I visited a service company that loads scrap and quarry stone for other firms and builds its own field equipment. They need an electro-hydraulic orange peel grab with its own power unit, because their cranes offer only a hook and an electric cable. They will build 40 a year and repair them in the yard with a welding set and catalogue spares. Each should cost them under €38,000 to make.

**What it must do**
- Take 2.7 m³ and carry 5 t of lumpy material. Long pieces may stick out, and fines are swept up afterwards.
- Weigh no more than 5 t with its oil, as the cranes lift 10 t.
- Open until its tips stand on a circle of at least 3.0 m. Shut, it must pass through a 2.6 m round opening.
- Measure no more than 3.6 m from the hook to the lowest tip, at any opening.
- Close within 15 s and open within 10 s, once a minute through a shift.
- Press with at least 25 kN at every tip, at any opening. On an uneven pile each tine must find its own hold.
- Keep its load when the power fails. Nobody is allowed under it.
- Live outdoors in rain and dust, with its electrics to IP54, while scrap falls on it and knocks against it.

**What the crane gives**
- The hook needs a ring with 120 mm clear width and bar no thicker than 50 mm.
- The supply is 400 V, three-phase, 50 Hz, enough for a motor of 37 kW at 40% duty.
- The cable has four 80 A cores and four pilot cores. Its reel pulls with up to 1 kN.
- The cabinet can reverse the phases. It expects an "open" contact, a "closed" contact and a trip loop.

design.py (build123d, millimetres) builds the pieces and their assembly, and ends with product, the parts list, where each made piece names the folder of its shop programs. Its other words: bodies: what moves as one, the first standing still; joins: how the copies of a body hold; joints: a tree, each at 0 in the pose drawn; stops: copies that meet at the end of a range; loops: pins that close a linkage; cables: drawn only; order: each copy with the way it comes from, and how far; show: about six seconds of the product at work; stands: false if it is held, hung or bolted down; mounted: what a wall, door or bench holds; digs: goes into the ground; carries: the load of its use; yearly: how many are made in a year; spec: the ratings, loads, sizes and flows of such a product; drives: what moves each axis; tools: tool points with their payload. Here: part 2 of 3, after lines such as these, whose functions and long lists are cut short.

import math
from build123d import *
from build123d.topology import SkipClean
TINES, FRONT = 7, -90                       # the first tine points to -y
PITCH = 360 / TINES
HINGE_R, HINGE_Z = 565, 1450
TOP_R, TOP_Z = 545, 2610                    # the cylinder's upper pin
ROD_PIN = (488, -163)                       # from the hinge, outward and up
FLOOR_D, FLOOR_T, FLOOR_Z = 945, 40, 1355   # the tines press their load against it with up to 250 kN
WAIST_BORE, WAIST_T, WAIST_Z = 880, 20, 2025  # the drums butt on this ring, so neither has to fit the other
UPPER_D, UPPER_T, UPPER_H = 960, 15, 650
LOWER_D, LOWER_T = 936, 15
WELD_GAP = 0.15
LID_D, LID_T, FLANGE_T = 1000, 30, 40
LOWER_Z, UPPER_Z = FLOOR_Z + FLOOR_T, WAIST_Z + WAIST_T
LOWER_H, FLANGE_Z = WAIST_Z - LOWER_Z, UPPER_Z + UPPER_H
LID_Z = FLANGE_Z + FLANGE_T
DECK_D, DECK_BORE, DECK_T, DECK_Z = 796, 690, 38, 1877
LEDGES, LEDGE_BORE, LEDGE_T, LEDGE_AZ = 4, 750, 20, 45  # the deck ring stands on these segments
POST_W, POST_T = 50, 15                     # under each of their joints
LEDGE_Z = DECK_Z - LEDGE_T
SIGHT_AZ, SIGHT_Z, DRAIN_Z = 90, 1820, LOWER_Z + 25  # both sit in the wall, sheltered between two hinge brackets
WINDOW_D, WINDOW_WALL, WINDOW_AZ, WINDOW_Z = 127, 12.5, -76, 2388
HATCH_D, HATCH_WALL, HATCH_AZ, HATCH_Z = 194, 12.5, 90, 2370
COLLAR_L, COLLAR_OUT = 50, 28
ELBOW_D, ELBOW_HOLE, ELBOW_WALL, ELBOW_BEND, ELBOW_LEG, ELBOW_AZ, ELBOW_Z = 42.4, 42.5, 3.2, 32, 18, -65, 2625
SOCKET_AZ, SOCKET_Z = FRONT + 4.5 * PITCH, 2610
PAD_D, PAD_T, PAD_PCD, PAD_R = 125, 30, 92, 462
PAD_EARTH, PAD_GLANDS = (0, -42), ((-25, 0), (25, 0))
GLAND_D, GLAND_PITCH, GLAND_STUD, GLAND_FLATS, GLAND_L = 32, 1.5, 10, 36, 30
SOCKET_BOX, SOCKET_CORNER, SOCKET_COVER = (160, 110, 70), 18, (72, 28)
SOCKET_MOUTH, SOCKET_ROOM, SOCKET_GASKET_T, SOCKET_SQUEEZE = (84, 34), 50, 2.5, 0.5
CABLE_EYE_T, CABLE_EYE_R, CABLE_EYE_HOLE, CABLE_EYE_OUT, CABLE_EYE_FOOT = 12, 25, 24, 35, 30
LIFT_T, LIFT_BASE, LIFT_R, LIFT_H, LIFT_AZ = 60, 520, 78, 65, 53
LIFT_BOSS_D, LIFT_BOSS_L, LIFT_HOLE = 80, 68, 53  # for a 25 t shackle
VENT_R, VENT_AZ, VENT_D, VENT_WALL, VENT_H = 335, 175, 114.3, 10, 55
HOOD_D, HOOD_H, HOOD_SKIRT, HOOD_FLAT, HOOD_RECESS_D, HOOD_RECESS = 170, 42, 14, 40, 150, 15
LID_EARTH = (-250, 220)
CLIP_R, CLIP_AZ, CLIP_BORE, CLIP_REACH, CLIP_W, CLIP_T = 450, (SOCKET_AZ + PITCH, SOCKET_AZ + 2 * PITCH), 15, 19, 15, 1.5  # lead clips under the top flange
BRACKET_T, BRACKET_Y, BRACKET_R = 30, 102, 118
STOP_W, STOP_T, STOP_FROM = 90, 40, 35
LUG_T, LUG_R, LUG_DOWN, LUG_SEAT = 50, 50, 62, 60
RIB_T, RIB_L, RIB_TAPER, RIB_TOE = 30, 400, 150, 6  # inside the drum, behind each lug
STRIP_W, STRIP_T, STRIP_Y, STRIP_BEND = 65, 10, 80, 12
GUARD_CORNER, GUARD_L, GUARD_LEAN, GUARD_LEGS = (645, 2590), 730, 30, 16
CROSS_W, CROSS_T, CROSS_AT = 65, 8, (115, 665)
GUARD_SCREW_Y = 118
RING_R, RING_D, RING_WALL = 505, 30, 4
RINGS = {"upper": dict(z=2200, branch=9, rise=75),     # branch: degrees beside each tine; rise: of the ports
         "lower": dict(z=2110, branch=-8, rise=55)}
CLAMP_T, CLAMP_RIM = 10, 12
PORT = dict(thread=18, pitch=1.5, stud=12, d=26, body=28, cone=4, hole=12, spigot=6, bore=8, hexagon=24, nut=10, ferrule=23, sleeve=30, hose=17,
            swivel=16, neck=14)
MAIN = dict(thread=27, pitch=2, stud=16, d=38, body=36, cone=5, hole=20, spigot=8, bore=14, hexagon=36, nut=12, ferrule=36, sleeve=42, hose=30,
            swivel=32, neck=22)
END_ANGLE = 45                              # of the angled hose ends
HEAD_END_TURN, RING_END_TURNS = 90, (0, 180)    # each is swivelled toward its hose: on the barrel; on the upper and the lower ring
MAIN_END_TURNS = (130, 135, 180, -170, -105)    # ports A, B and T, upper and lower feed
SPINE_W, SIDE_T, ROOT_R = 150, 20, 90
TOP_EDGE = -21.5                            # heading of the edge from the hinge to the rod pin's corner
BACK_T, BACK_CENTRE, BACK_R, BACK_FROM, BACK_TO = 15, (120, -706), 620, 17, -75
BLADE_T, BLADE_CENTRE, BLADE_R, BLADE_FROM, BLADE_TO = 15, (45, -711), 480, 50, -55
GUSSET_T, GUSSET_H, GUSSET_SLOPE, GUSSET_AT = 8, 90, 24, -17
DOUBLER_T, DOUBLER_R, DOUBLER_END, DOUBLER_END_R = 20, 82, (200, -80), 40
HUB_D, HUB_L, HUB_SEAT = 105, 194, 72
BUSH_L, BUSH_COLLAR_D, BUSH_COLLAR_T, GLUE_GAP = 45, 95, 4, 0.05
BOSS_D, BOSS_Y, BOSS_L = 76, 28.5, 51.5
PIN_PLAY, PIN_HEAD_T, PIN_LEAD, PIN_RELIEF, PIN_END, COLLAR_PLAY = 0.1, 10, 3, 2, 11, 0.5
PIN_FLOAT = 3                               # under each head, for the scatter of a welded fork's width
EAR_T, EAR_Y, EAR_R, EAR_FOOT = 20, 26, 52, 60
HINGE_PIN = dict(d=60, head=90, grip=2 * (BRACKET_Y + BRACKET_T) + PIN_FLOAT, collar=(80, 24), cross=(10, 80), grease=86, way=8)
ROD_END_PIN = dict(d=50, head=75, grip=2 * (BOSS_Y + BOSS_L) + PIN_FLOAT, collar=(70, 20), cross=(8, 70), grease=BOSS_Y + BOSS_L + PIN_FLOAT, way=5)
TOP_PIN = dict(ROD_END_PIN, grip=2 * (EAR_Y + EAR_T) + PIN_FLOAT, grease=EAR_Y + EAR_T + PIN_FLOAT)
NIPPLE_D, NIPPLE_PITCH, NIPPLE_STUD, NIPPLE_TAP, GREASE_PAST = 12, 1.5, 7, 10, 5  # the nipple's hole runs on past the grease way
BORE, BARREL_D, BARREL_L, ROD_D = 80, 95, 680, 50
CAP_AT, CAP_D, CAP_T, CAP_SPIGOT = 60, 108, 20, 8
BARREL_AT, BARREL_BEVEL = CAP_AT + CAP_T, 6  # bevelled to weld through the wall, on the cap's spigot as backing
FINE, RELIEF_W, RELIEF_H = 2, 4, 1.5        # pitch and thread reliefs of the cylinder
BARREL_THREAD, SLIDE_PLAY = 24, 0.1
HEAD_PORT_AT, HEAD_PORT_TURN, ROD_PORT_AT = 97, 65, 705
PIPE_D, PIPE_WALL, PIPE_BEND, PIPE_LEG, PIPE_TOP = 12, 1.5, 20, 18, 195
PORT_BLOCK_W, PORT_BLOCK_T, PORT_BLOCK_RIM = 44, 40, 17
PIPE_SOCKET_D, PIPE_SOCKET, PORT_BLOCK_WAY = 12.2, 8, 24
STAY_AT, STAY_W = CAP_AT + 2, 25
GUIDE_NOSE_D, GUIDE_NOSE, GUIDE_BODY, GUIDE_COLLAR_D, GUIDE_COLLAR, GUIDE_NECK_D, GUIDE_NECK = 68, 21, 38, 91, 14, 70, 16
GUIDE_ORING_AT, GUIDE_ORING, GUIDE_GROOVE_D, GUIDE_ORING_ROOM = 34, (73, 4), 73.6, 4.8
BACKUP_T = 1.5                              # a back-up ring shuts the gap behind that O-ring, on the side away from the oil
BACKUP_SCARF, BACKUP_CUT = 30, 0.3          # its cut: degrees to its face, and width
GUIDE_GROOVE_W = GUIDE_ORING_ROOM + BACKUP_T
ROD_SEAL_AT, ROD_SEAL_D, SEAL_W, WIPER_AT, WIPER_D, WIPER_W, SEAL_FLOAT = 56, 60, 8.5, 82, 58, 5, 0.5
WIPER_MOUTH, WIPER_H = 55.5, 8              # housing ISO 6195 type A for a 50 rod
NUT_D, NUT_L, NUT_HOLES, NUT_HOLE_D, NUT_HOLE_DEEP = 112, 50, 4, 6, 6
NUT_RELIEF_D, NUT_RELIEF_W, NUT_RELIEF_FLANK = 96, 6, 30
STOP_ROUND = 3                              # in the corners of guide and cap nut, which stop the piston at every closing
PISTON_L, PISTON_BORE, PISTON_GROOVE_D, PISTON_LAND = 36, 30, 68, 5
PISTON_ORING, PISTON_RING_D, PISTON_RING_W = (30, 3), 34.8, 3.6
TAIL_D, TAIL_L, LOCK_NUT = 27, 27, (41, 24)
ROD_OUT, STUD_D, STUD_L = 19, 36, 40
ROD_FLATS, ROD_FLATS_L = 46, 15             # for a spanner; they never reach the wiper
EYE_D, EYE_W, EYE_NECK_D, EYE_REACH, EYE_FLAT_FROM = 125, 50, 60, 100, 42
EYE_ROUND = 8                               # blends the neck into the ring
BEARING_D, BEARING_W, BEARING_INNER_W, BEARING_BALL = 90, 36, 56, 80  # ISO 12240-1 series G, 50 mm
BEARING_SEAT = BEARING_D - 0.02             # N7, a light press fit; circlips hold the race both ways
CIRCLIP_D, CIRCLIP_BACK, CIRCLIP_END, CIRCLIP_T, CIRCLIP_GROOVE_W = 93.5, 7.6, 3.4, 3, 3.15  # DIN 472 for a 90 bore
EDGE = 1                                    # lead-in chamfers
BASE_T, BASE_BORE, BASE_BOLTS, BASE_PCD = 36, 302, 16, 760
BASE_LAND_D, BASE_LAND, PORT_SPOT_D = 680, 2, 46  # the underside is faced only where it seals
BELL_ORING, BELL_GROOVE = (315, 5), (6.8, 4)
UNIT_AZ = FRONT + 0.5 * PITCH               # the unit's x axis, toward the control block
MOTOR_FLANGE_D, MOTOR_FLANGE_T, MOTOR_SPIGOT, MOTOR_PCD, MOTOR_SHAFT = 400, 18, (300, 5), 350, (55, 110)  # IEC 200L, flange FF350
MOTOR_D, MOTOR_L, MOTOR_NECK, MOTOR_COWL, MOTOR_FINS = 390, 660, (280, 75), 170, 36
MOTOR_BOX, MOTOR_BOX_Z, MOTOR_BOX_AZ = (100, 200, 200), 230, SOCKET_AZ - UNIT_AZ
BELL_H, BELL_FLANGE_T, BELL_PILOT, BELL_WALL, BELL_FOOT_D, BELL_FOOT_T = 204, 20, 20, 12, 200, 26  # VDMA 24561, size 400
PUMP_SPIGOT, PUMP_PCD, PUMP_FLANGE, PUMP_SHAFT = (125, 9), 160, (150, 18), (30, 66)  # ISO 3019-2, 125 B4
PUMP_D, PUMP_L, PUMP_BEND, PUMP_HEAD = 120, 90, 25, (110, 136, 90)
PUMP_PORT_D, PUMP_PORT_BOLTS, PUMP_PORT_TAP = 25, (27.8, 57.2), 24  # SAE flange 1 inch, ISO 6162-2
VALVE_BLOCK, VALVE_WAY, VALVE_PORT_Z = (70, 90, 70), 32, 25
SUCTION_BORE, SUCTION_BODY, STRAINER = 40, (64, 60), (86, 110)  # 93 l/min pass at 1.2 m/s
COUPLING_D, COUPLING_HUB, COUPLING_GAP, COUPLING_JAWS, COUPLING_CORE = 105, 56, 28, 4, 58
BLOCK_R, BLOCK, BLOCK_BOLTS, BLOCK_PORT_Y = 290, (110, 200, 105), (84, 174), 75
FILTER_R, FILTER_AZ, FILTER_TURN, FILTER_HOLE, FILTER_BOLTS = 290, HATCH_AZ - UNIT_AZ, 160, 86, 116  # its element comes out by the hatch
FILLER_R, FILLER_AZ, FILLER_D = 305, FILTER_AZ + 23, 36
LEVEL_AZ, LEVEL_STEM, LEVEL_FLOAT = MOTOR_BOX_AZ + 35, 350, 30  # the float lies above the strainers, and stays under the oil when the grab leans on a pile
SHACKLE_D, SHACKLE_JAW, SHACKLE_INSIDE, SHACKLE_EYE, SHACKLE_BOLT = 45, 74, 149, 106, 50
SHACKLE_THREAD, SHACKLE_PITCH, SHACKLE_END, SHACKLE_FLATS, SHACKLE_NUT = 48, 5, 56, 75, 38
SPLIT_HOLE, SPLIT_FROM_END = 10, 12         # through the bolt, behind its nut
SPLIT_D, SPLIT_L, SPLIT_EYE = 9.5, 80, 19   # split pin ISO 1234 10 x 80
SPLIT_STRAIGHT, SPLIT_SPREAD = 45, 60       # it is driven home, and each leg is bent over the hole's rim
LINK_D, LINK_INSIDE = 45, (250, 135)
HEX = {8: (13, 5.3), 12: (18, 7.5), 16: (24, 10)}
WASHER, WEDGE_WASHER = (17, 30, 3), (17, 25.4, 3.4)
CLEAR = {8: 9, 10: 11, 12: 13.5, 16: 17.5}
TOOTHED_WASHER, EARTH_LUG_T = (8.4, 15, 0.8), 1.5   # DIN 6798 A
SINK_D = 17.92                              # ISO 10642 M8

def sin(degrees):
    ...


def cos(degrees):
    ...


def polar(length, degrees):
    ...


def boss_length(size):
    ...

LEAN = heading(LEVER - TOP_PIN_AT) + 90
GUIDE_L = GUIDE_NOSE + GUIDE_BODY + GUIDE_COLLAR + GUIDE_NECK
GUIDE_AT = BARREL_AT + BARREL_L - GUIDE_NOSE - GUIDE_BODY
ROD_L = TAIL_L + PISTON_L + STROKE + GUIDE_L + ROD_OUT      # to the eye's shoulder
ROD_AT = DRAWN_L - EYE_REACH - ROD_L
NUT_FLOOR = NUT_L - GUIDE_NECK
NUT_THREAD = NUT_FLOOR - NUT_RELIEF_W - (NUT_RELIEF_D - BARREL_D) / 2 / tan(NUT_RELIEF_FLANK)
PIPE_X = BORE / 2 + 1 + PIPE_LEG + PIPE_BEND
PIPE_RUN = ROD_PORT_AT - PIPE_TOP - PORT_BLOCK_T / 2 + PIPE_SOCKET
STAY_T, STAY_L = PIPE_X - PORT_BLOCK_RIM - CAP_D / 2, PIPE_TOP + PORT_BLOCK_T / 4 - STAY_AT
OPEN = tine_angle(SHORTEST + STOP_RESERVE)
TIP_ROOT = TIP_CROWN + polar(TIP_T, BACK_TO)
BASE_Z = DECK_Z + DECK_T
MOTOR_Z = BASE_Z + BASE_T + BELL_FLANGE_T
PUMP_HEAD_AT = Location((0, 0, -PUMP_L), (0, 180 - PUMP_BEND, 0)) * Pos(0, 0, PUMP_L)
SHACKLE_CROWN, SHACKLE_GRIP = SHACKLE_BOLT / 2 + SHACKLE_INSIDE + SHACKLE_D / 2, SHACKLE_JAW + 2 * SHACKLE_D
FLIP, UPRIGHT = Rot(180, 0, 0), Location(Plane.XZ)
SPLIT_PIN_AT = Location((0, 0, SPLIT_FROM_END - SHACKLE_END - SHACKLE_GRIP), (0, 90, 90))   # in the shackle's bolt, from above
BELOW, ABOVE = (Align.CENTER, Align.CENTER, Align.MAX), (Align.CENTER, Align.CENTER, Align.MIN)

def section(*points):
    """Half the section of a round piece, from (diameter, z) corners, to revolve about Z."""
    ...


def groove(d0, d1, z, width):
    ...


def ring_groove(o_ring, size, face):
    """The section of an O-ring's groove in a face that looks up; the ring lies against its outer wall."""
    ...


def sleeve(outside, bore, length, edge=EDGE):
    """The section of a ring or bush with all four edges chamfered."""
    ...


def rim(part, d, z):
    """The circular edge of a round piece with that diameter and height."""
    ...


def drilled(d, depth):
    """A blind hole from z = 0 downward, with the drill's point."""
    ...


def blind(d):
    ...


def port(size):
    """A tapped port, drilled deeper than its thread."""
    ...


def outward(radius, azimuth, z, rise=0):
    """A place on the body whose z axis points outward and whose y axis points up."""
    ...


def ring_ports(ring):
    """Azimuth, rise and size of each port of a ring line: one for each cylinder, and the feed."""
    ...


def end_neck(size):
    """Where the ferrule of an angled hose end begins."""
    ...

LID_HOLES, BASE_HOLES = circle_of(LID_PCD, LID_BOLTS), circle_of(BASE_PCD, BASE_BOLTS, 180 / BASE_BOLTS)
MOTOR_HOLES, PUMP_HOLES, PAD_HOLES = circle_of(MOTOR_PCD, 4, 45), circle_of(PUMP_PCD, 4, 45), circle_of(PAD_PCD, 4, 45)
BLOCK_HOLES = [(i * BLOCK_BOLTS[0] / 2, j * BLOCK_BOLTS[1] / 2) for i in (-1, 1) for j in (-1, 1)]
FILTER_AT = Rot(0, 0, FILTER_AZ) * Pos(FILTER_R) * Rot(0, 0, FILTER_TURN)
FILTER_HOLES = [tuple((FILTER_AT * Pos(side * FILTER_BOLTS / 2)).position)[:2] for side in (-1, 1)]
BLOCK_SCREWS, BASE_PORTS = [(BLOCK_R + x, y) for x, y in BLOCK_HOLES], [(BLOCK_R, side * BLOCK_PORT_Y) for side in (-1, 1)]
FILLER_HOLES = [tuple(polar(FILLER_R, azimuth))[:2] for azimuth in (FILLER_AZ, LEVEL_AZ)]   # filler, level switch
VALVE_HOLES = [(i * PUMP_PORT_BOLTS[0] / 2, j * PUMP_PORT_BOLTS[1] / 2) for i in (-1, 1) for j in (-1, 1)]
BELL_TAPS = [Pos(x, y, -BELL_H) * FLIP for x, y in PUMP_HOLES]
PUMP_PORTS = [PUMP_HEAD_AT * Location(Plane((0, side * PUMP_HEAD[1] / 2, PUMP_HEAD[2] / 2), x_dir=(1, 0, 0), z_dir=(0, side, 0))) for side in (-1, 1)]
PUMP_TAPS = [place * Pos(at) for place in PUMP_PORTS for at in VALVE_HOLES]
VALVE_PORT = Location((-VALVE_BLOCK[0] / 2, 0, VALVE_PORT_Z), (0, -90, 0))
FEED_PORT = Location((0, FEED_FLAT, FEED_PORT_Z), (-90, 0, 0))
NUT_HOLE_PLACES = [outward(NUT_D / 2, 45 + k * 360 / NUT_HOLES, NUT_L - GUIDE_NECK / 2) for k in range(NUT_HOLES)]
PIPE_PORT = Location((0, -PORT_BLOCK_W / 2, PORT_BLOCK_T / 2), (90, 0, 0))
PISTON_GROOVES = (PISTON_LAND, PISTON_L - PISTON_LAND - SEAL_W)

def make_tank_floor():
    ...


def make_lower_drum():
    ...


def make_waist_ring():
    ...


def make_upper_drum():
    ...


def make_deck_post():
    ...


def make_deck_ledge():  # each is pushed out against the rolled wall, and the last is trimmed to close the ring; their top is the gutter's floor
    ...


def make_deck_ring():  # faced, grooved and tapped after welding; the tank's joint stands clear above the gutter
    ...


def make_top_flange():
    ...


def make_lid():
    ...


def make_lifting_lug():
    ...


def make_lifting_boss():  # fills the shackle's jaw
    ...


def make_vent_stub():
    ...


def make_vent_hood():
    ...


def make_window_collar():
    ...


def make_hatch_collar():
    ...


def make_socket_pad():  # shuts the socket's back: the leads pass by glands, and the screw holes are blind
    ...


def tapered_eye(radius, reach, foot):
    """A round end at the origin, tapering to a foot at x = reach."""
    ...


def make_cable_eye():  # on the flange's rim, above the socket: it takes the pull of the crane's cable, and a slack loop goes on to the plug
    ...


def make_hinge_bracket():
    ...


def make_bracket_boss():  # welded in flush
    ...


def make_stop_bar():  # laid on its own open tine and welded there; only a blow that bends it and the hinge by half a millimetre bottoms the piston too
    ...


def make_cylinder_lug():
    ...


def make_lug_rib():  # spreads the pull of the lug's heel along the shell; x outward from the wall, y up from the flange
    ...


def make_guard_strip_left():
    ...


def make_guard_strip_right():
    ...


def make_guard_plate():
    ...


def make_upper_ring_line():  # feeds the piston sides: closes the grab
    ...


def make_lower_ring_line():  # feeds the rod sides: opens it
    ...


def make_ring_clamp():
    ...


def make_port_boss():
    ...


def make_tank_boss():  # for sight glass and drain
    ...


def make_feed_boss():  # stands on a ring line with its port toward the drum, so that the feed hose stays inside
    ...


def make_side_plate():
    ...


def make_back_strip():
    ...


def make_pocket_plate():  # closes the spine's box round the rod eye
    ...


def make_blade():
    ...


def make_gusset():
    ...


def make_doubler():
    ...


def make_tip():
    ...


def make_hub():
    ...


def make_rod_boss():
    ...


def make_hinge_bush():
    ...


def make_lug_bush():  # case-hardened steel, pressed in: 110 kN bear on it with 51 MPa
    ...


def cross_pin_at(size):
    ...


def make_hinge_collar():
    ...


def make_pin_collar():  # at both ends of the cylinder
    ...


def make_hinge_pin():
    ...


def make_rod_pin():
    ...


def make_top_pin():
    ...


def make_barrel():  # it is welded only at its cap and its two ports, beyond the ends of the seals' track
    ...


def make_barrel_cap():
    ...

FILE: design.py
def make_clevis_ear():
    with BuildPart() as ear:
        extrude(tapered_eye(EAR_R, CAP_AT, EAR_FOOT), EAR_T, dir=(0, 0, 1))
        Hole(TOP_PIN["d"] / 2)
    return ear.part


def make_barrel_pipe():
    reach = PIPE_LEG + PIPE_BEND
    with BuildPart() as pipe:
        with BuildLine():
            FilletPolyline((0, 0, 0), (reach, 0, 0), (reach, 0, -PIPE_RUN), radius=PIPE_BEND)
        with BuildSketch(Plane.YZ):
            Circle(PIPE_D / 2)
            Circle(PIPE_D / 2 - PIPE_WALL, mode=Mode.SUBTRACT)
        sweep()
    return pipe.part


def make_port_block():  # carries the pipe's top end and the rod side's hose, which seals on a milled face
    with BuildPart() as block:
        Box(2 * PORT_BLOCK_RIM, PORT_BLOCK_W, PORT_BLOCK_T, align=ABOVE)
        with Locations((0, 0, PORT_BLOCK_T)):
            add(drilled(PIPE_SOCKET_D, PIPE_SOCKET), mode=Mode.SUBTRACT)
            add(drilled(PORT["bore"], PORT_BLOCK_WAY), mode=Mode.SUBTRACT)
        with Locations(PIPE_PORT):
            add(port(PORT), mode=Mode.SUBTRACT)
    return block.part


def make_pipe_stay():  # hangs the port block from the cap, clear of the barrel's wall
    with BuildPart() as stay:
        Box(STAY_T, STAY_W, STAY_L, align=ABOVE)
    return stay.part


def make_rod_guide():
    d, collar, neck = BORE - SLIDE_PLAY, GUIDE_NOSE + GUIDE_BODY, GUIDE_L - GUIDE_NECK
    with BuildPart() as guide:
        revolve(section((ROD_D + 2 * EDGE, 0), (GUIDE_NOSE_D, 0), (GUIDE_NOSE_D, GUIDE_NOSE), (d - 2 * EDGE, GUIDE_NOSE), (d, GUIDE_NOSE + EDGE), (d, collar),
                        (GUIDE_COLLAR_D, collar), (GUIDE_COLLAR_D, neck - EDGE), (GUIDE_COLLAR_D - 2 * EDGE, neck), (GUIDE_NECK_D, neck), (GUIDE_NECK_D, GUIDE_L - EDGE),
                        (GUIDE_NECK_D - 2 * EDGE, GUIDE_L), (WIPER_MOUTH, GUIDE_L), (WIPER_MOUTH, WIPER_AT), (ROD_D, WIPER_AT), (ROD_D, EDGE)))
        fillet(rim(guide, GUIDE_NECK_D, neck), STOP_ROUND)
        revolve(groove(GUIDE_GROOVE_D, BORE, GUIDE_ORING_AT, GUIDE_GROOVE_W), mode=Mode.SUBTRACT)
        revolve(groove(ROD_D, ROD_SEAL_D, ROD_SEAL_AT, SEAL_W), mode=Mode.SUBTRACT)
        revolve(groove(ROD_D, WIPER_D, WIPER_AT, WIPER_W), mode=Mode.SUBTRACT)
    return guide.part


def make_cap_nut():
    lip = GUIDE_NECK_D + EDGE
    with BuildPart() as nut:
        revolve(section((BARREL_D, 0), (NUT_D - 2 * EDGE, 0), (NUT_D, EDGE), (NUT_D, NUT_L - 3 * EDGE), (NUT_D - 6 * EDGE, NUT_L),
                        (lip, NUT_L), (lip, NUT_FLOOR + STOP_ROUND), (lip + 2 * STOP_ROUND, NUT_FLOOR),
                        (NUT_RELIEF_D, NUT_FLOOR), (NUT_RELIEF_D, NUT_FLOOR - NUT_RELIEF_W), (BARREL_D, NUT_THREAD)))
        fillet(rim(nut, NUT_RELIEF_D, NUT_FLOOR), STOP_ROUND)  # the thread relief runs round into the floor
        with Locations(NUT_HOLE_PLACES):
            add(drilled(NUT_HOLE_D, NUT_HOLE_DEEP), mode=Mode.SUBTRACT)  # for a hook spanner
    return nut.part


def make_piston():
    with BuildPart() as piston:
        revolve(sleeve(BORE - SLIDE_PLAY, PISTON_BORE, PISTON_L))
        for at in PISTON_GROOVES:
            revolve(groove(PISTON_GROOVE_D, BORE, at, SEAL_W), mode=Mode.SUBTRACT)
        revolve(groove(PISTON_BORE, PISTON_RING_D, (PISTON_L - PISTON_RING_W) / 2, PISTON_RING_W), mode=Mode.SUBTRACT)
    return piston.part


def make_piston_rod():
    d, seat, step, shoulder = ROD_D - SLIDE_PLAY, PISTON_BORE - GLUE_GAP, TAIL_L + RELIEF_W, TAIL_L + PISTON_L
    with BuildPart() as rod:
        revolve(section((0, 0), (TAIL_D - 2 * RELIEF_H, 0), (TAIL_D, RELIEF_H), (TAIL_D, step), (seat - 2 * EDGE, step), (seat, step + 2 * EDGE), (seat, shoulder),
                        (d - 3 * EDGE, shoulder), (d, shoulder + 4 * EDGE), (d, ROD_L - EDGE), (d - 2 * EDGE, ROD_L), (STUD_D, ROD_L),
                        (STUD_D, ROD_L + STUD_L - RELIEF_H), (STUD_D - 2 * RELIEF_H, ROD_L + STUD_L), (0, ROD_L + STUD_L)))
        revolve(groove(TAIL_D - 2 * RELIEF_H, TAIL_D, TAIL_L, RELIEF_W), mode=Mode.SUBTRACT)  # thread reliefs
        revolve(groove(STUD_D - 2 * RELIEF_H, STUD_D, ROD_L, RELIEF_W), mode=Mode.SUBTRACT)
        with Locations([(0, side * (ROD_FLATS + ROD_D) / 2, ROD_L) for side in (-1, 1)]):
            Box(ROD_D, ROD_D, ROD_FLATS_L, align=BELOW, mode=Mode.SUBTRACT)
    return rod.part


def eye_section():
    """A ball on a neck."""
    waist = EYE_REACH - math.sqrt(EYE_D ** 2 - EYE_NECK_D ** 2) / 2
    with BuildSketch(Plane.XZ) as sketch:
        with BuildLine():
            Polyline((0, EYE_REACH + EYE_D / 2), (0, 0), (EYE_NECK_D / 2 - 2 * EDGE, 0), (EYE_NECK_D / 2, 2 * EDGE), (EYE_NECK_D / 2, waist))
            ThreePointArc((EYE_NECK_D / 2, waist), (EYE_D / 2, EYE_REACH), (0, EYE_REACH + EYE_D / 2))
        make_face()
        fillet(sketch.vertices().sort_by_distance((EYE_NECK_D / 2, waist))[0], EYE_ROUND)
    return sketch.sketch


def make_rod_eye():
    across = Plane.XZ.shift_origin((0, 0, EYE_REACH))
    with BuildPart() as eye:
        revolve(eye_section())
        with Locations([(0, side * (EYE_W + EYE_D) / 2, EYE_FLAT_FROM) for side in (-1, 1)]):
            Box(2 * EYE_D, EYE_D, 2 * EYE_D, align=ABOVE, mode=Mode.SUBTRACT)
        with Locations(across):
            Hole(BEARING_SEAT / 2)
        with Locations([across.offset(side * (BEARING_W + CIRCLIP_GROOVE_W) / 2) for side in (-1, 1)]):
            Cylinder(CIRCLIP_D / 2, CIRCLIP_GROOVE_W, mode=Mode.SUBTRACT)
        Cylinder(STUD_D / 2, STUD_L + 2 * FINE, align=ABOVE, mode=Mode.SUBTRACT)
        Cylinder((STUD_D - FINE) / 2, STUD_L + 4 * FINE, align=ABOVE, mode=Mode.SUBTRACT)
    return eye.part


# ================================================================ power unit
def make_base_plate():  # the tank's cover and the control block's subplate in one: its sealing faces are milled, and nothing is welded to it
    with BuildPart() as plate:
        revolve(section((BASE_BORE, -BASE_LAND), (BASE_LAND_D, -BASE_LAND), (BASE_LAND_D, 0), (DECK_D, 0), (DECK_D, BASE_T), (BASE_BORE, BASE_T)))
        revolve(ring_groove(BELL_ORING, BELL_GROOVE, BASE_T), mode=Mode.SUBTRACT)
        for holes, d in ((BASE_HOLES, CLEAR[12]), ([FILTER_AT], FILTER_HOLE), (FILLER_HOLES, FILLER_D), (BASE_PORTS, MAIN["bore"])):
            with Locations(holes):
                Hole(d / 2)
        with Locations([Pos(at) * FLIP for at in BASE_PORTS]):
            add(port(MAIN), mode=Mode.SUBTRACT)
            Cylinder(PORT_SPOT_D / 2, BASE_LAND, align=ABOVE, mode=Mode.SUBTRACT)
        for holes, d in ((MOTOR_HOLES, 16), (BLOCK_SCREWS, 10), (FILTER_HOLES, 8)):
            with Locations([(x, y, BASE_T) for x, y in holes]):
                add(blind(d), mode=Mode.SUBTRACT)
    return plate.part


# ================================================================ bought parts, to their catalogue sizes
def hexagon(flats, z=0):
    with BuildSketch(Plane.XY.offset(z)) as sketch:
        RegularPolygon(flats / 2, 6, major_radius=False)
    return sketch.sketch


def make_hex_bolt(d, length):
    with BuildPart() as bolt:
        extrude(hexagon(HEX[d][0]), HEX[d][1])
        Cylinder(d / 2, length, align=BELOW)
    return bolt.part


def make_cap_screw(d, length, head, key):
    with BuildPart() as screw:
        Cylinder(head / 2, d, align=ABOVE)
        Cylinder(d / 2, length, align=BELOW)
        extrude(hexagon(key, d), -0.55 * d, mode=Mode.SUBTRACT)
    return screw.part


def make_sunk_screw():
    with BuildPart() as screw:
        revolve(section((0, 0), (SINK_D, 0), (8, (8 - SINK_D) / 2), (8, -16), (0, -16)))
        extrude(hexagon(5), -3, mode=Mode.SUBTRACT)
    return screw.part


def make_set_screw(length):
    with BuildPart() as screw:
        Cylinder(8 / 2, length, align=BELOW)
        extrude(hexagon(4), -4, mode=Mode.SUBTRACT)
    return screw.part


def make_nut(d, flats, height):
    with BuildPart() as nut:
        extrude(hexagon(flats), height)
        Hole(d / 2)
    return nut.part


def make_lock_nut():  # ISO 7040 M16
    with BuildPart() as nut:
        extrude(hexagon(HEX[16][0]), 14.8)
        Cylinder(22.6 / 2, 19.6, align=ABOVE)
        Hole(16 / 2)
    return nut.part


def make_stud(d, length):
    with BuildPart() as rod:
        Cylinder(d / 2, length, align=BELOW)
    return rod.part


def make_ring(bore, outside, thickness):
    with BuildPart() as ring:
        revolve(groove(bore, outside, 0, thickness))
    return ring.part


def make_spring_pin(d, length):
    with BuildPart() as pin:
        revolve(groove(0.6 * d, d, -length / 2, length))
    return pin.part


def make_o_ring(bore, cord):
    with BuildPart() as ring:
        Torus((bore + cord) / 2, cord / 2)
    return ring.part


def make_backup_ring():  # it is sprung open at its scarf cut to go into the groove, and the oil's pressure shuts the cut
    with BuildPart() as ring:
        revolve(groove(GUIDE_GROOVE_D, BORE, 0, BACKUP_T))
        with Locations(Location((BORE / 2, 0, BACKUP_T / 2), (BACKUP_SCARF, 0, 0))):
            Box(BORE / 2, BORE / 2, BACKUP_CUT, mode=Mode.SUBTRACT)
    return ring.part


def make_lip_seal(inner, outer, width):
    """A U-ring for a groove between those diameters, with its lips free, toward z = 0."""
    lip, mid = (outer - inner) / 12, (outer + inner) / 2
    with BuildPart() as seal:
        revolve(section((inner - lip, 0), (mid - 2 * lip, 0), (mid, width / 3), (mid + 2 * lip, 0), (outer + lip, 0), (outer, width / 2), (outer, width), (inner, width), (inner, width / 2)))
    return seal.part


def make_wiper():  # its lip stands out through the guide's mouth
    heel = WIPER_W - SEAL_FLOAT
    with BuildPart() as wiper:
        revolve(section((ROD_D + 1.5, 0), (WIPER_D + 0.6, 0), (WIPER_D + 0.6, heel), (WIPER_MOUTH - 0.5, heel), (ROD_D + 1, WIPER_H), (ROD_D - 0.6, WIPER_H), (ROD_D + 1.5, heel)))
    return wiper.part


def make_circlip():  # it tapers from its back to its ends; their eyes are left out
    with BuildPart() as clip:
        with BuildSketch():
            Circle(CIRCLIP_D / 2)
            with Locations(((CIRCLIP_BACK - CIRCLIP_END) / 2, 0)):
                Circle((CIRCLIP_D - CIRCLIP_BACK - CIRCLIP_END) / 2, mode=Mode.SUBTRACT)
            Rectangle(CIRCLIP_D, 20, align=(Align.MIN, Align.CENTER), mode=Mode.SUBTRACT)
        extrude(amount=CIRCLIP_T / 2, both=True)
    return clip.part


def make_bearing_ball():
    with BuildPart() as ring:
        Sphere(BEARING_BALL / 2 - 0.02)
        Box(BEARING_D, BEARING_D, BEARING_INNER_W, mode=Mode.INTERSECT)
        Hole(ROD_END_PIN["d"] / 2)
    return ring.part


def make_bearing_race():
    with BuildPart() as ring:
        Cylinder(BEARING_D / 2, BEARING_W)
        Sphere(BEARING_BALL / 2, mode=Mode.SUBTRACT)
    return ring.part


def make_grease_nipple():
    with BuildPart() as nipple:
        extrude(hexagon(14), 4)
        revolve(section((0, -NIPPLE_STUD), (NIPPLE_D, -NIPPLE_STUD), (NIPPLE_D, 0), (8, 4), (4.5, 7), (6.5, 9), (4, 11.5), (0, 11.5)))
    return nipple.part


def make_hose_end(size):
    with BuildPart() as end:
        extrude(hexagon(size["hexagon"]), size["nut"])
        Cylinder(size["thread"] / 2, size["stud"], align=BELOW)
        Cylinder(size["ferrule"] / 2 - 0.5, size["nut"] + size["sleeve"], align=ABOVE)
        Hole(size["bore"] / 2)
    return end.part


def make_angled_hose_end(size):
    with BuildPart() as end:
        with BuildLine(Plane.XZ):
            JernArc((0, size["swivel"]), (0, 1), 1.5 * size["neck"], -END_ANGLE)
        with BuildSketch(Plane.XY.offset(size["swivel"])):
            Circle(size["neck"] / 2)
            Circle(size["bore"] / 2, mode=Mode.SUBTRACT)
        sweep()
        extrude(hexagon(size["hexagon"]), size["swivel"])
        Cylinder(size["thread"] / 2, size["stud"], align=BELOW)
        with Locations((0, 0, size["swivel"])):
            Cylinder(size["bore"] / 2, size["swivel"] + size["stud"], align=BELOW, mode=Mode.SUBTRACT)
        with Locations(end_neck(size)):
            add(make_ring(size["bore"], size["ferrule"] - 1, size["sleeve"]))
    return end.part


def make_drain_plug():  # DIN 908: a hexagon socket, and no corners for scrap to catch
    with BuildPart() as plug:
        Cylinder(MAIN["thread"] / 2, MAIN["stud"], align=BELOW)
        Cylinder(32 / 2, 4, align=ABOVE)
        extrude(hexagon(12, 4), -9, mode=Mode.SUBTRACT)
    return plug.part


def make_level_switch():
    with BuildPart() as switch:
        add(make_screw_in(FILLER_D, 16, 46, 14, 34, 45))
        Cylinder(12 / 2, LEVEL_STEM, align=BELOW)
        with Locations((0, 0, LEVEL_FLOAT - LEVEL_STEM)):
            Cylinder(LEVEL_FLOAT / 2, LEVEL_FLOAT)
    return switch.part


def make_screw_in(thread, stud, flats, nut, d=0, height=0, bore=0, socket=False):
    """A plug, valve, switch or breather: a stud, a hexagon and a round body; socket: with a port like its stud."""
    with BuildPart() as unit:
        Cylinder(thread / 2, stud, align=BELOW)
        extrude(hexagon(flats), nut)
        if height:
            with Locations((0, 0, nut)):
                Cylinder(d / 2, height, align=ABOVE)
        if bore:
            Hole(bore / 2)
        if socket:
            with Locations((0, 0, nut + height)):
                Hole(thread / 2, stud + 4)
    return unit.part


def make_elbow():
    with BuildPart() as elbow:
        with BuildLine(Plane.ZY):
            Line((0, 0), (ELBOW_LEG, 0))
            JernArc((ELBOW_LEG, 0), (1, 0), ELBOW_BEND, -90)
        with BuildSketch():
            Circle(ELBOW_D / 2)
            Circle(ELBOW_D / 2 - ELBOW_WALL, mode=Mode.SUBTRACT)
        sweep()
    return elbow.part


def socket_flange():
    with BuildSketch() as flange:
        Circle(PAD_D / 2 - 4)
        Rectangle(*SOCKET_BOX[:2], mode=Mode.INTERSECT)
        SlotOverall(*SOCKET_MOUTH, mode=Mode.SUBTRACT)
        with Locations(PAD_HOLES):
            Circle(CLEAR[8] / 2, mode=Mode.SUBTRACT)
    return flange.sketch


def make_socket_gasket():  # drawn free
    with BuildPart() as gasket:
        extrude(socket_flange(), SOCKET_GASKET_T)
    return gasket.part


def make_socket():  # a terminal box with the inlet on its front; the crane's plug has its cable at the side, and stays within the guards
    wide, high, deep = SOCKET_BOX
    with BuildPart() as socket:
        with BuildSketch() as outline:
            Rectangle(wide, high)
            chamfer(outline.vertices(), SOCKET_CORNER)
        extrude(amount=deep)
        chamfer(socket.faces().sort_by(Axis.Z)[-1].edges(), 5)
        with BuildSketch():
            SlotOverall(*SOCKET_MOUTH)
        extrude(amount=SOCKET_ROOM, mode=Mode.SUBTRACT)
        with Locations([(x, y, deep) for x, y in PAD_HOLES]):
            CounterBoreHole(CLEAR[8] / 2, 15 / 2, 10)
        with Locations((0, 0, deep)):
            Cylinder(SOCKET_COVER[0] / 2, SOCKET_COVER[1], align=ABOVE)   # screw cover
    return socket.part


def make_gland(d, holes):
    with BuildPart() as gland:
        add(make_screw_in(GLAND_D, GLAND_STUD, GLAND_FLATS, 6, GLAND_FLATS - 1, GLAND_L - 6))
        with Locations(holes):
            Hole(d / 2)
    return gland.part


def make_earth_lug():
    with BuildPart() as lug:
        Cylinder(8, EARTH_LUG_T, align=ABOVE)
        with Locations((14, 0)):
            Box(20, 9, EARTH_LUG_T, align=ABOVE)
        with Locations((26, 0)):
            Box(14, 9, 8, align=ABOVE)
        Hole(8.4 / 2)
    return lug.part


def make_lead_clip():  # z = 0 is the face that it is screwed to
    loop = Plane.XZ.shift_origin((CLIP_REACH, 0, CLIP_BORE / 2 + 1.5 * CLIP_T))
    with BuildPart() as clip:
        with BuildSketch():
            Circle(CLIP_W / 2)
            Rectangle(CLIP_REACH, CLIP_W, align=(Align.MIN, Align.CENTER))
            Circle(8.4 / 2, mode=Mode.SUBTRACT)
        extrude(amount=CLIP_T)
        with Locations(loop):
            Cylinder(CLIP_BORE / 2 + CLIP_T, CLIP_W)
            Cylinder(CLIP_BORE / 2, CLIP_W, mode=Mode.SUBTRACT)
    return clip.part


def make_motor():  # z = 0 is the flange's face; the shaft points down
    fins, box_r = MOTOR_L - MOTOR_COWL - MOTOR_NECK[1], MOTOR_D / 2 - 20
    with BuildPart() as motor:
        Cylinder(MOTOR_FLANGE_D / 2, MOTOR_FLANGE_T, align=ABOVE)
        with Locations(MOTOR_HOLES):
            Hole(18.5 / 2)
        Cylinder(MOTOR_SPIGOT[0] / 2 - 0.02, MOTOR_SPIGOT[1], align=BELOW)
        Cylinder(MOTOR_NECK[0] / 2, MOTOR_NECK[1], align=ABOVE)
        with BuildSketch(Plane.XY.offset(MOTOR_NECK[1])):
            Circle(MOTOR_D / 2 - 30)
            with PolarLocations(MOTOR_D / 2 - 20, MOTOR_FINS):
                Rectangle(30, 6)
        extrude(amount=fins)
        revolve(section((0, MOTOR_L - MOTOR_COWL), (MOTOR_D, MOTOR_L - MOTOR_COWL), (MOTOR_D, MOTOR_L - 40), (MOTOR_D - 80, MOTOR_L), (0, MOTOR_L)))
        with Locations(Rot(0, 0, MOTOR_BOX_AZ) * Pos(box_r - 15, 0, MOTOR_BOX_Z)):
            Box(MOTOR_BOX[0] + 15, *MOTOR_BOX[1:], align=(Align.MIN, Align.CENTER, Align.CENTER))
        with Locations(Rot(0, 0, MOTOR_BOX_AZ) * Pos(box_r + 65, 0, MOTOR_BOX_Z + MOTOR_BOX[2] / 2)):
            Cylinder(24, 35, align=ABOVE)   # M40 gland
        with Locations([outward(MOTOR_D / 2 - 5, MOTOR_BOX_AZ + side * 90, MOTOR_L - MOTOR_COWL - 45) * Rot(0, 90, 0) for side in (-1, 1)]):
            add(make_ring(34, 62, 14))      # lifting eyes
        Cylinder(MOTOR_SHAFT[0] / 2 + 2.53, 4 * MOTOR_NECK[1], mode=Mode.SUBTRACT)
    return motor.part


def make_keyed_shaft(size, key, journal):
    """A motor's or pump's shaft, from its end at z = 0 upward into the housing."""
    d, length = size
    with BuildPart() as shaft:
        revolve(section((0, 0), (d - 2 * EDGE, 0), (d, EDGE), (d, length), (d + 5, length), (d + 5, length + journal), (0, length + journal)))
        with Locations((d / 2 - 0.6 * key[1], 0, COUPLING_HUB / 2)):
            Box(key[1], key[0], key[2], align=(Align.MIN, Align.CENTER, Align.CENTER), mode=Mode.SUBTRACT)
    return shaft.part


def make_key(key):
    with BuildPart() as bar:
        Box(key[1], key[0], key[2], align=(Align.MIN, Align.CENTER, Align.CENTER))
    return bar.part


def jaws(first, count, z):
    """The sectors of a jaw coupling's claws or of its spider's lobes."""
    with BuildSketch(Plane.XY.offset(z)) as sketch:
        for k in range(count):
            a = first + k * 360 / count
            with BuildLine():
                Polyline((0, 0), polar(COUPLING_D, a - 45 / COUPLING_JAWS), polar(COUPLING_D, a + 45 / COUPLING_JAWS), close=True)
            make_face()
        Circle(COUPLING_D / 2, mode=Mode.INTERSECT)
        Circle(COUPLING_CORE / 2, mode=Mode.SUBTRACT)
    return sketch.sketch


def make_coupling_hub(d, key, first):
    with BuildPart() as hub:
        Cylinder(COUPLING_D / 2, COUPLING_HUB, align=ABOVE)
        extrude(jaws(first, COUPLING_JAWS, 0), COUPLING_GAP - 3, dir=(0, 0, -1))
        Hole(d / 2 + 0.01)
        Box(d / 2 + 0.4 * key[1] + 0.2, key[0], COUPLING_HUB, align=(Align.MIN, Align.CENTER, Align.MIN), mode=Mode.SUBTRACT)
        with Locations(outward(0, 0, COUPLING_HUB / 2)):
            Cylinder(8 / 2, COUPLING_D, align=ABOVE, mode=Mode.SUBTRACT)
    return hub.part


def make_spider():
    with BuildPart() as spider:
        extrude(jaws(90 / COUPLING_JAWS, 2 * COUPLING_JAWS, 0), COUPLING_GAP, dir=(0, 0, 1))
        revolve(groove(COUPLING_CORE - 14, COUPLING_CORE, 0, COUPLING_GAP))
    return spider.part


def make_bell_housing():  # z = 0 is the motor's face; its two seats are turned in one chucking, within 0.1 of each other
    spigot, deep, pilot = MOTOR_SPIGOT[0], MOTOR_SPIGOT[1] + EDGE, -BELL_FLANGE_T - BELL_PILOT
    with BuildPart() as bell:
        revolve(section((spigot + 2 * EDGE, 0), (MOTOR_FLANGE_D, 0), (MOTOR_FLANGE_D, -BELL_FLANGE_T), (spigot, -BELL_FLANGE_T), (spigot, pilot),
                        (BELL_FOOT_D, BELL_FOOT_T - BELL_H), (BELL_FOOT_D, -BELL_H), (PUMP_SPIGOT[0] + 2 * EDGE, -BELL_H), (PUMP_SPIGOT[0], EDGE - BELL_H),
                        (PUMP_SPIGOT[0], BELL_FOOT_T - BELL_H), (BELL_FOOT_D - 2 * BELL_WALL, BELL_FOOT_T - BELL_H), (spigot - 2 * BELL_WALL, pilot),
                        (spigot - 2 * BELL_WALL, -deep), (spigot, -deep), (spigot, -EDGE)))
        with Locations(MOTOR_HOLES):
            Hole(CLEAR[16] / 2)
        with Locations(BELL_TAPS):
            Hole(12 / 2, BELL_FOOT_T - 2)
    return bell.part

def make_pump():  # z = 0 is the flange's face; the shaft points up
    with BuildPart() as pump:
        with BuildSketch():
            RectangleRounded(PUMP_FLANGE[0], PUMP_FLANGE[0], 18)
            with Locations(PUMP_HOLES):
                Circle(CLEAR[12] / 2, mode=Mode.SUBTRACT)
        extrude(amount=-PUMP_FLANGE[1])
        Cylinder(PUMP_SPIGOT[0] / 2 - 0.02, PUMP_SPIGOT[1], align=ABOVE)
        Cylinder(PUMP_D / 2, PUMP_L + 22, align=BELOW)
        with Locations(PUMP_HEAD_AT):
            Cylinder(PUMP_HEAD[0] / 2 - 1, PUMP_L, align=BELOW)
            Box(*PUMP_HEAD, align=ABOVE)
        with Locations(PUMP_PORTS):
            Hole(PUMP_PORT_D / 2, PUMP_HEAD[1] / 3)
        with Locations(PUMP_TAPS):
            Hole(12 / 2, PUMP_PORT_TAP)
        with Locations(outward(PUMP_D / 2, 180, -PUMP_L * 2 / 3)):
            Hole(18 / 2, 14)   # the case drain, open under the oil
        Cylinder(PUMP_SHAFT[0] / 2 + 2.53, PUMP_L + 20, mode=Mode.SUBTRACT)
    return pump.part


def make_suction_valve():  # z = 0 is its flange on the pump's port; the hose leaves toward -x, the check valve and its strainer lie toward +x
    inlet = Location((VALVE_BLOCK[0] / 2, 0, VALVE_BLOCK[2] / 2), (0, 90, 0))
    with BuildPart() as valve:
        Box(*VALVE_BLOCK, align=ABOVE)
        with Locations(inlet):
            add(make_ring(SUCTION_BORE, *SUCTION_BODY))
            Hole(VALVE_WAY / 2, VALVE_BLOCK[0] * 2 / 3)
        with Locations(inlet * Pos(0, 0, SUCTION_BODY[1])):
            add(make_ring(SUCTION_BORE, *STRAINER))
        Cylinder(PUMP_PORT_D / 2, VALVE_BLOCK[2] / 2, align=ABOVE, mode=Mode.SUBTRACT)
        with Locations(VALVE_PORT):
            Hole(MAIN["thread"] / 2, MAIN["stud"] + 4)
            Hole(MAIN["hole"] / 2, VALVE_BLOCK[0] / 2)
        with Locations(VALVE_HOLES):
            Hole(CLEAR[12] / 2)
    return valve.part


BLOCK_PORTS = [Pos(x, 45, BLOCK[2]) for x in (-28, 28)] + [Location((0, BLOCK[1] / 2, BLOCK[2] / 2), (-90, 0, 0))]   # A, B, T
BLOCK_SWITCHES = [Pos(x, -40, BLOCK[2]) for x in (-28, 28)]


def make_control_block():
    with BuildPart() as block:
        Box(*BLOCK, align=ABOVE)
        with Locations([Location((0, -BLOCK[1] / 2, z), (90, 0, 0)) for z in (30, 80)]):  # the two relief valves
            Cylinder(17, 25, align=ABOVE)
            Cylinder(8, 50, align=ABOVE)
        with Locations(BLOCK_HOLES):
            Hole(CLEAR[10] / 2)
        with Locations(BLOCK_PORTS):
            Hole(MAIN["thread"] / 2, MAIN["stud"] + 4)
        with Locations(BLOCK_SWITCHES):
            Hole(12 / 2, 15)
        with Locations([(0, side * BLOCK_PORT_Y) for side in (-1, 1)]):
            Hole(MAIN["bore"] / 2, 20)
    return block.part


FILTER_INLET = Location((0, 55, 55), (-90, 0, 0))


def make_return_filter():
    with BuildPart() as unit:
        with BuildSketch():
            SlotCenterToCenter(FILTER_BOLTS, 26)
            Circle(FILTER_HOLE / 2 + 8)
            with GridLocations(FILTER_BOLTS, 0, 2, 1):
                Circle(CLEAR[8] / 2, mode=Mode.SUBTRACT)
        extrude(amount=10)
        revolve(section((0, -260), (30, -260), (30, -200), (FILTER_HOLE - 2, -190), (FILTER_HOLE - 2, 85), (FILTER_HOLE + 6, 85), (FILTER_HOLE + 6, 100), (0, 100)))
        with Locations(FILTER_INLET):
            Cylinder(22, 30, align=BELOW)
            Hole(MAIN["thread"] / 2, MAIN["stud"] + 4)
    return unit.part


def make_shackle():  # the bolt lies along x
    leg = (SHACKLE_JAW + SHACKLE_D) / 2
    with BuildPart() as bow:
        with BuildLine(Plane.XZ):
            Line((-leg, 0), (-leg, SHACKLE_CROWN - leg))
            ThreePointArc((-leg, SHACKLE_CROWN - leg), (0, SHACKLE_CROWN), (leg, SHACKLE_CROWN - leg))
            Line((leg, SHACKLE_CROWN - leg), (leg, 0))
        with BuildSketch():
            with Locations((-leg, 0)):
                Circle(SHACKLE_D / 2 - 0.2)
        sweep()
        with Locations([Plane.YZ.offset(side * leg) for side in (-1, 1)]):
            Cylinder(SHACKLE_EYE / 2, SHACKLE_D)
        with Locations(Plane.YZ):
            Hole(SHACKLE_BOLT / 2 + 0.2)
    return bow.part


def make_shackle_bolt():
    with BuildPart() as bolt:
        extrude(hexagon(SHACKLE_FLATS), 25)
        Cylinder(SHACKLE_BOLT / 2, SHACKLE_GRIP - 4, align=BELOW)
        Cylinder(SHACKLE_THREAD / 2, SHACKLE_GRIP + SHACKLE_END, align=BELOW)
        with Locations(SPLIT_PIN_AT):
            Hole(SPLIT_HOLE / 2)
    return bolt.part


def make_split_pin():  # keeps the shackle's nut on; z = 0 is the bolt's axis, and the legs are bent apart after fitting
    half = SPLIT_STRAIGHT / 2
    with BuildPart() as pin:
        with BuildSketch(Plane.XY.offset(-half)):
            Circle(SPLIT_D / 2)
            Rectangle(SPLIT_D, SPLIT_D, align=(Align.MIN, Align.CENTER), mode=Mode.INTERSECT)
        revolve(axis=Axis((SPLIT_D, 0, -half), (0, -1, 0)), revolution_arc=SPLIT_SPREAD)
        extrude(pin.faces().filter_by(GeomType.PLANE).sort_by(Axis.X)[-1], SPLIT_L - SPLIT_STRAIGHT - SPLIT_D * math.radians(SPLIT_SPREAD))
        mirror(about=Plane.YZ)
        with Locations((0, 0, -half)):
            Cylinder(SPLIT_D / 2, SPLIT_STRAIGHT + SPLIT_D / 2 - EDGE, align=ABOVE)
        with Locations(Plane.XZ.shift_origin((0, 0, half + SPLIT_EYE / 2))):
            Torus(SPLIT_EYE / 2 - SPLIT_D / 4, SPLIT_D / 4)  # the eye's wire is drawn round
    return pin.part


def make_oval_link():  # z = 0 is the middle of its lower bar
    with BuildPart() as link:
        with BuildSketch(Plane.YZ, mode=Mode.PRIVATE) as path:
            with Locations((0, (LINK_INSIDE[0] + LINK_D) / 2)):
                SlotOverall(LINK_INSIDE[0] + LINK_D, LINK_INSIDE[1] + LINK_D, rotation=90)
        with BuildSketch(Plane.XY.offset((LINK_INSIDE[0] + LINK_D) / 2)):
            with Locations((0, (LINK_INSIDE[1] + LINK_D) / 2)):
                Circle(LINK_D / 2)
        sweep(path=path.sketch.face().outer_wire())
    return link.part


# ================================================================ places
stations = [Rot(0, 0, FRONT + k * PITCH) for k in range(TINES)]
hinges = [s * Pos(HINGE_R, 0, HINGE_Z) * UPRIGHT for s in stations]       # x outward, y up, z along the pin
rod_pins = [h * Pos(*ROD_PIN) for h in hinges]
top_pins = [s * Pos(TOP_R, 0, TOP_Z) * UPRIGHT for s in stations]
barrels = [s * Location(Plane((TOP_R, 0, TOP_Z), x_dir=(-cos(LEAN), 0, -sin(LEAN)), z_dir=(sin(LEAN), 0, -cos(LEAN)))) for s in stations]
guides, rods = [b * Pos(0, 0, GUIDE_AT) for b in barrels], [b * Pos(0, 0, ROD_AT) for b in barrels]
pistons = [r * Pos(0, 0, TAIL_L) for r in rods]
guards = [s * Pos(GUARD_CORNER[0], 0, GUARD_CORNER[1]) * UPRIGHT for s in stations]
guard_plates = [g * Location(Plane(polar(at, GUARD_LEAN - 90), x_dir=(0, 0, 1), z_dir=polar(1, GUARD_LEAN))) for g in guards for at in CROSS_AT]
tips = [h * Location(Plane(TIP_ROOT, x_dir=polar(1, BACK_TO - 90), z_dir=polar(-1, BACK_TO))) for h in hinges]
pins = {name: [p * Pos(0, 0, -(size["grip"] + PIN_FLOAT) / 2) for p in places]
        for name, size, places in (("Hinge", HINGE_PIN, hinges), ("Rod", ROD_END_PIN, rod_pins), ("Top", TOP_PIN, top_pins))}
small_pins = [(p, ROD_END_PIN) for p in pins["Rod"]] + [(p, TOP_PIN) for p in pins["Top"]]
ring_bosses = {name: [outward(RING_R, azimuth, ring["z"], rise) * Pos(0, 0, RING_D / 2 - size["spigot"]) for azimuth, rise, size in ring_ports(ring)]
               for name, ring in RINGS.items()}
head_bosses = [b * outward(BARREL_D / 2 - PORT["spigot"], HEAD_PORT_TURN, HEAD_PORT_AT) for b in barrels]
port_blocks = [b * Pos(PIPE_X, 0, PIPE_TOP - PORT_BLOCK_T / 2) for b in barrels]
port_bosses = ring_bosses["upper"][:TINES] + ring_bosses["lower"][:TINES] + head_bosses
feed_bosses = [bosses[-1] for bosses in ring_bosses.values()]
tank_bosses = [outward(LOWER_D / 2 - MAIN["spigot"], SIGHT_AZ, z) for z in (SIGHT_Z, DRAIN_Z)]
ledges = [Rot(0, 0, LEDGE_AZ + k * 360 / LEDGES) for k in range(LEDGES)]
hose_ends = [p * PIPE_PORT for p in port_blocks]
head_ends = [p * Pos(0, 0, boss_length(PORT)) * Rot(0, 0, HEAD_END_TURN) for p in head_bosses]
ring_ends = [p * Pos(0, 0, boss_length(PORT)) * Rot(0, 0, turn) for bosses, turn in zip(ring_bosses.values(), RING_END_TURNS) for p in bosses[:TINES]]
unit = Rot(0, 0, UNIT_AZ)
base = unit * Pos(0, 0, BASE_Z)
motor, pump = unit * Pos(0, 0, MOTOR_Z), unit * Pos(0, 0, MOTOR_Z - BELL_H)
motor_end, pump_end = motor * Pos(0, 0, -MOTOR_SHAFT[1]), pump * Pos(0, 0, PUMP_SHAFT[1]) * FLIP
valves = [pump * place for place in PUMP_PORTS]
block = base * Pos(BLOCK_R, 0, BASE_T)
return_filter = base * Pos(0, 0, BASE_T) * FILTER_AT
filler, level_switch = (base * Pos(x, y, BASE_T) for x, y in FILLER_HOLES)
RESTRICTOR = dict(flats=41, nut=14, d=40, height=55)
main_ends = [*[valve * VALVE_PORT for valve in valves], *[base * Pos(at) * FLIP for at in BASE_PORTS], return_filter * FILTER_INLET]
angled_ends = [place * Rot(0, 0, turn) for turn, place in zip(MAIN_END_TURNS, (
    block * BLOCK_PORTS[0], block * BLOCK_PORTS[1] * Pos(0, 0, RESTRICTOR["nut"] + RESTRICTOR["height"]), block * BLOCK_PORTS[2], *[boss * FEED_PORT for boss in feed_bosses]))]
pad = outward(PAD_R, SOCKET_AZ, SOCKET_Z)
socket = pad * Pos(0, 0, PAD_T + SOCKET_GASKET_T - SOCKET_SQUEEZE)
motor_gland, lead_gland = (pad * Pos(at) * Rot(0, 180, 0) for at in PAD_GLANDS)
earth_lugs = [pad * Pos(*PAD_EARTH) * FLIP * Rot(0, 0, 90), Pos(*LID_EARTH, LID_Z) * FLIP * Rot(0, 0, 90 - SOCKET_AZ)]
lead_clips = [Rot(0, 0, azimuth) * Pos(CLIP_R, 0, FLANGE_Z) * Rot(0, 180, 0) for azimuth in CLIP_AZ]
lifting_eye = Pos(0, 0, LID_Z + LID_T + LIFT_H) * Rot(0, 0, LIFT_AZ - 90)
shackle = lifting_eye * Pos(0, 0, (LIFT_HOLE - SHACKLE_BOLT) / 2 - 0.1)   # its bolt bears on the top of the hole
shackle_bolt = shackle * Pos(-SHACKLE_GRIP / 2) * Rot(0, -90, 0)
split_pin = shackle_bolt * SPLIT_PIN_AT
link = shackle * Pos(0, 0, SHACKLE_CROWN - (SHACKLE_D + LINK_D) / 2 + 0.15)

if __name__ == "__main__":
    def at(places, piece):
        return [place * piece for place in places]

    def each(frames, *places):
        return [frame * place for frame in frames for place in places]

    def pair(inner, thickness):
        return Pos(0, 0, -inner - thickness), Pos(0, 0, inner)

    def facing(z):
        return Pos(0, 0, -z), Pos(0, 0, z) * FLIP

    def over(frame, holes, z, turn=Location()):
        return [frame * Pos(x, y, z) * turn for x, y in holes]

    assembly = Compound(children=[
        Pos(0, 0, FLOOR_Z) * make_tank_floor(),  # Tank floor-1
        Pos(0, 0, LOWER_Z) * make_lower_drum(),  # Lower drum-1
        Pos(0, 0, WAIST_Z) * make_waist_ring(),  # Waist ring-1
        Pos(0, 0, UPPER_Z) * make_upper_drum(),  # Upper drum-1
        *at(each(ledges, Pos(LOWER_D / 2 - LOWER_T - WELD_GAP - POST_W / 2, 0, LOWER_Z)), make_deck_post()),  # Deck post
        *at(each(ledges, Pos(0, 0, LEDGE_Z)), make_deck_ledge()),  # Deck ledge
        unit * Pos(0, 0, DECK_Z) * make_deck_ring(),  # Deck ring-1
        Pos(0, 0, FLANGE_Z) * make_top_flange(),  # Top flange-1
        outward(UPPER_D / 2 + COLLAR_OUT - COLLAR_L, WINDOW_AZ, WINDOW_Z) * make_window_collar(),  # Window collar-1
        outward(UPPER_D / 2 + COLLAR_OUT - COLLAR_L - 5, HATCH_AZ, HATCH_Z) * make_hatch_collar(),  # Hatch collar-1
        outward(UPPER_D / 2 - UPPER_T, ELBOW_AZ, ELBOW_Z) * make_elbow(),  # Air elbow-1
        pad * make_socket_pad(),  # Socket pad-1
        Rot(0, 0, SOCKET_AZ + 180) * Pos(-LID_D / 2 - CABLE_EYE_OUT, CABLE_EYE_T / 2, FLANGE_Z + FLANGE_T / 2) * UPRIGHT * make_cable_eye(),  # Cable eye-1
        *at(each(hinges, *pair(BRACKET_Y, BRACKET_T)), make_hinge_bracket()),  # Hinge bracket
        *at(each(hinges, *pair(BRACKET_Y, BRACKET_T)), make_bracket_boss()),  # Bracket boss
        *at(each(hinges, Rot(0, 0, TOP_EDGE + OPEN) * Pos(STOP_FROM + STOP_W / 2, ROOT_R + STOP_T / 2)), make_stop_bar()),  # Stop bar
        *at(each(top_pins, Pos(0, 0, -LUG_T / 2)), make_cylinder_lug()),  # Cylinder lug
        *at(each(top_pins, Pos(0, 0, -LUG_T / 2)), make_lug_bush()),  # Lug bush
        *at(each(stations, Pos(math.sqrt((UPPER_D / 2 - UPPER_T) ** 2 - (RIB_T / 2) ** 2), RIB_T / 2, FLANGE_Z) * UPRIGHT), make_lug_rib()),  # Lug rib
        *at(each(guards, Pos(0, 0, STRIP_Y)), make_guard_strip_left()),  # Guard strip left
        *at(each(guards, Pos(0, 0, -STRIP_Y)), make_guard_strip_right()),  # Guard strip right
        *at(guard_plates, make_guard_plate()),  # Guard plate
        *at(each(guard_plates, *[Pos(side * GUARD_SCREW_Y, 0, CROSS_T) for side in (-1, 1)]), make_sunk_screw()),  # Guard screw
        Pos(0, 0, RINGS["upper"]["z"]) * make_upper_ring_line(),  # Upper ring line-1
        Pos(0, 0, RINGS["lower"]["z"]) * make_lower_ring_line(),  # Lower ring line-1
        *at(each(stations, Pos(RING_R, CLAMP_T / 2, RINGS["lower"]["z"]) * UPRIGHT), make_ring_clamp()),  # Ring clamp
        *at(port_bosses, make_port_boss()),  # Port boss
        *at(feed_bosses, make_feed_boss()),  # Feed boss
        *at(tank_bosses, make_tank_boss()),  # Tank boss
        *at(hose_ends, make_hose_end(PORT)),  # Hose end
        *at(ring_ends + head_ends, make_angled_hose_end(PORT)),  # Angled hose end
        *at(main_ends, make_hose_end(MAIN)),  # Main hose end
        *at(angled_ends, make_angled_hose_end(MAIN)),  # Angled main hose end
        tank_bosses[0] * Pos(0, 0, boss_length(MAIN)) * make_screw_in(MAIN["thread"], 12, 32, 10),  # Sight glass-1
        tank_bosses[1] * Pos(0, 0, boss_length(MAIN)) * make_drain_plug(),  # Drain plug-1
        # lid and suspension
        Pos(0, 0, LID_Z) * make_lid(),  # Lid-1
        lifting_eye * Pos(-LIFT_T / 2) * Location(Plane.YZ) * make_lifting_lug(),  # Lifting lug-1
        lifting_eye * Pos(-LIFT_BOSS_L / 2) * Location(Plane.YZ) * make_lifting_boss(),  # Lifting boss-1
        Pos(polar(VENT_R, VENT_AZ)) * Pos(0, 0, LID_Z + LID_T) * make_vent_stub(),  # Vent stub-1
        Pos(polar(VENT_R, VENT_AZ)) * Pos(0, 0, LID_Z + LID_T + VENT_H - HOOD_RECESS) * make_vent_hood(),  # Vent hood-1
        *at(over(Location(), LID_HOLES, LID_Z + LID_T), make_ring(*WEDGE_WASHER)),  # Lid washer
        *at(over(Location(), LID_HOLES, LID_Z + LID_T + WEDGE_WASHER[2]), make_hex_bolt(16, 55)),  # Lid bolt
        shackle * make_shackle(),  # Shackle-1
        shackle_bolt * make_shackle_bolt(),  # Shackle bolt-1
        shackle_bolt * Pos(0, 0, -SHACKLE_GRIP) * FLIP * make_nut(SHACKLE_THREAD, SHACKLE_FLATS, SHACKLE_NUT),  # Shackle nut-1
        split_pin * make_split_pin(),  # Split pin-1
        link * make_oval_link(),  # Oval link-1
        # tines
        *at(each(hinges, *pair(SPINE_W / 2 - SIDE_T, SIDE_T)), make_side_plate()),  # Side plate
        *at(hinges, make_back_strip()),  # Back strip
        *at(hinges, make_pocket_plate()),  # Pocket plate
        *at(hinges, make_blade()),  # Blade
        *at(each(each(hinges, Pos(*BLADE_CENTRE) * Rot(0, 0, GUSSET_AT)), FLIP, Location()), make_gusset()),  # Gusset
        *at(tips, make_tip()),  # Tip
        *at(each(hinges, *pair(SPINE_W / 2, DOUBLER_T)), make_doubler()),  # Doubler
        *at(each(hinges, Pos(0, 0, -HUB_L / 2)), make_hub()),  # Hub
        *at(each(hinges, *facing(HUB_L / 2)), make_hinge_bush()),  # Hinge bush
        *at(each(rod_pins, *pair(BOSS_Y, BOSS_L)), make_rod_boss()),  # Rod boss
        # pins
        *at(pins["Hinge"], make_hinge_pin()),  # Hinge pin
        *at(pins["Rod"], make_rod_pin()),  # Rod pin
        *at(pins["Top"], make_top_pin()),  # Top pin
        *at(each(pins["Hinge"], Pos(0, 0, HINGE_PIN["grip"])), make_hinge_collar()),  # Hinge collar
        *at(each(pins["Hinge"], Pos(0, 0, cross_pin_at(HINGE_PIN)) * UPRIGHT), make_spring_pin(*HINGE_PIN["cross"])),  # Hinge spring pin
        *at([p * Pos(0, 0, size["grip"]) for p, size in small_pins], make_pin_collar()),  # Pin collar
        *at([p * Pos(0, 0, cross_pin_at(size)) * UPRIGHT for p, size in small_pins], make_spring_pin(*TOP_PIN["cross"])),  # Spring pin
        *at(each(pins["Hinge"] + pins["Rod"] + pins["Top"], Pos(0, 0, -PIN_HEAD_T) * FLIP), make_grease_nipple()),  # Grease nipple
        # cylinders
        *at(each(barrels, Pos(0, 0, BARREL_AT)), make_barrel()),  # Barrel
        *at(each(barrels, Pos(0, 0, CAP_AT)), make_barrel_cap()),  # Barrel cap
        *at(each(each(top_pins, Rot(0, 0, LEAN - 90)), *pair(EAR_Y, EAR_T)), make_clevis_ear()),  # Clevis ear
        *at(each(barrels, Pos(BORE / 2 + 1, 0, ROD_PORT_AT)), make_barrel_pipe()),  # Barrel pipe
        *at(port_blocks, make_port_block()),  # Port block
        *at(each(barrels, Pos((CAP_D + STAY_T) / 2, 0, STAY_AT)), make_pipe_stay()),  # Pipe stay
        *at(guides, make_rod_guide()),  # Rod guide
        *at(each(guides, Pos(0, 0, GUIDE_L - NUT_L)), make_cap_nut()),  # Cap nut
        *at(each(guides, Pos(0, 0, GUIDE_ORING_AT + GUIDE_ORING_ROOM / 2)), make_o_ring(*GUIDE_ORING)),  # Guide O-ring
        *at(each(guides, Pos(0, 0, GUIDE_ORING_AT + GUIDE_ORING_ROOM)), make_backup_ring()),  # Back-up ring
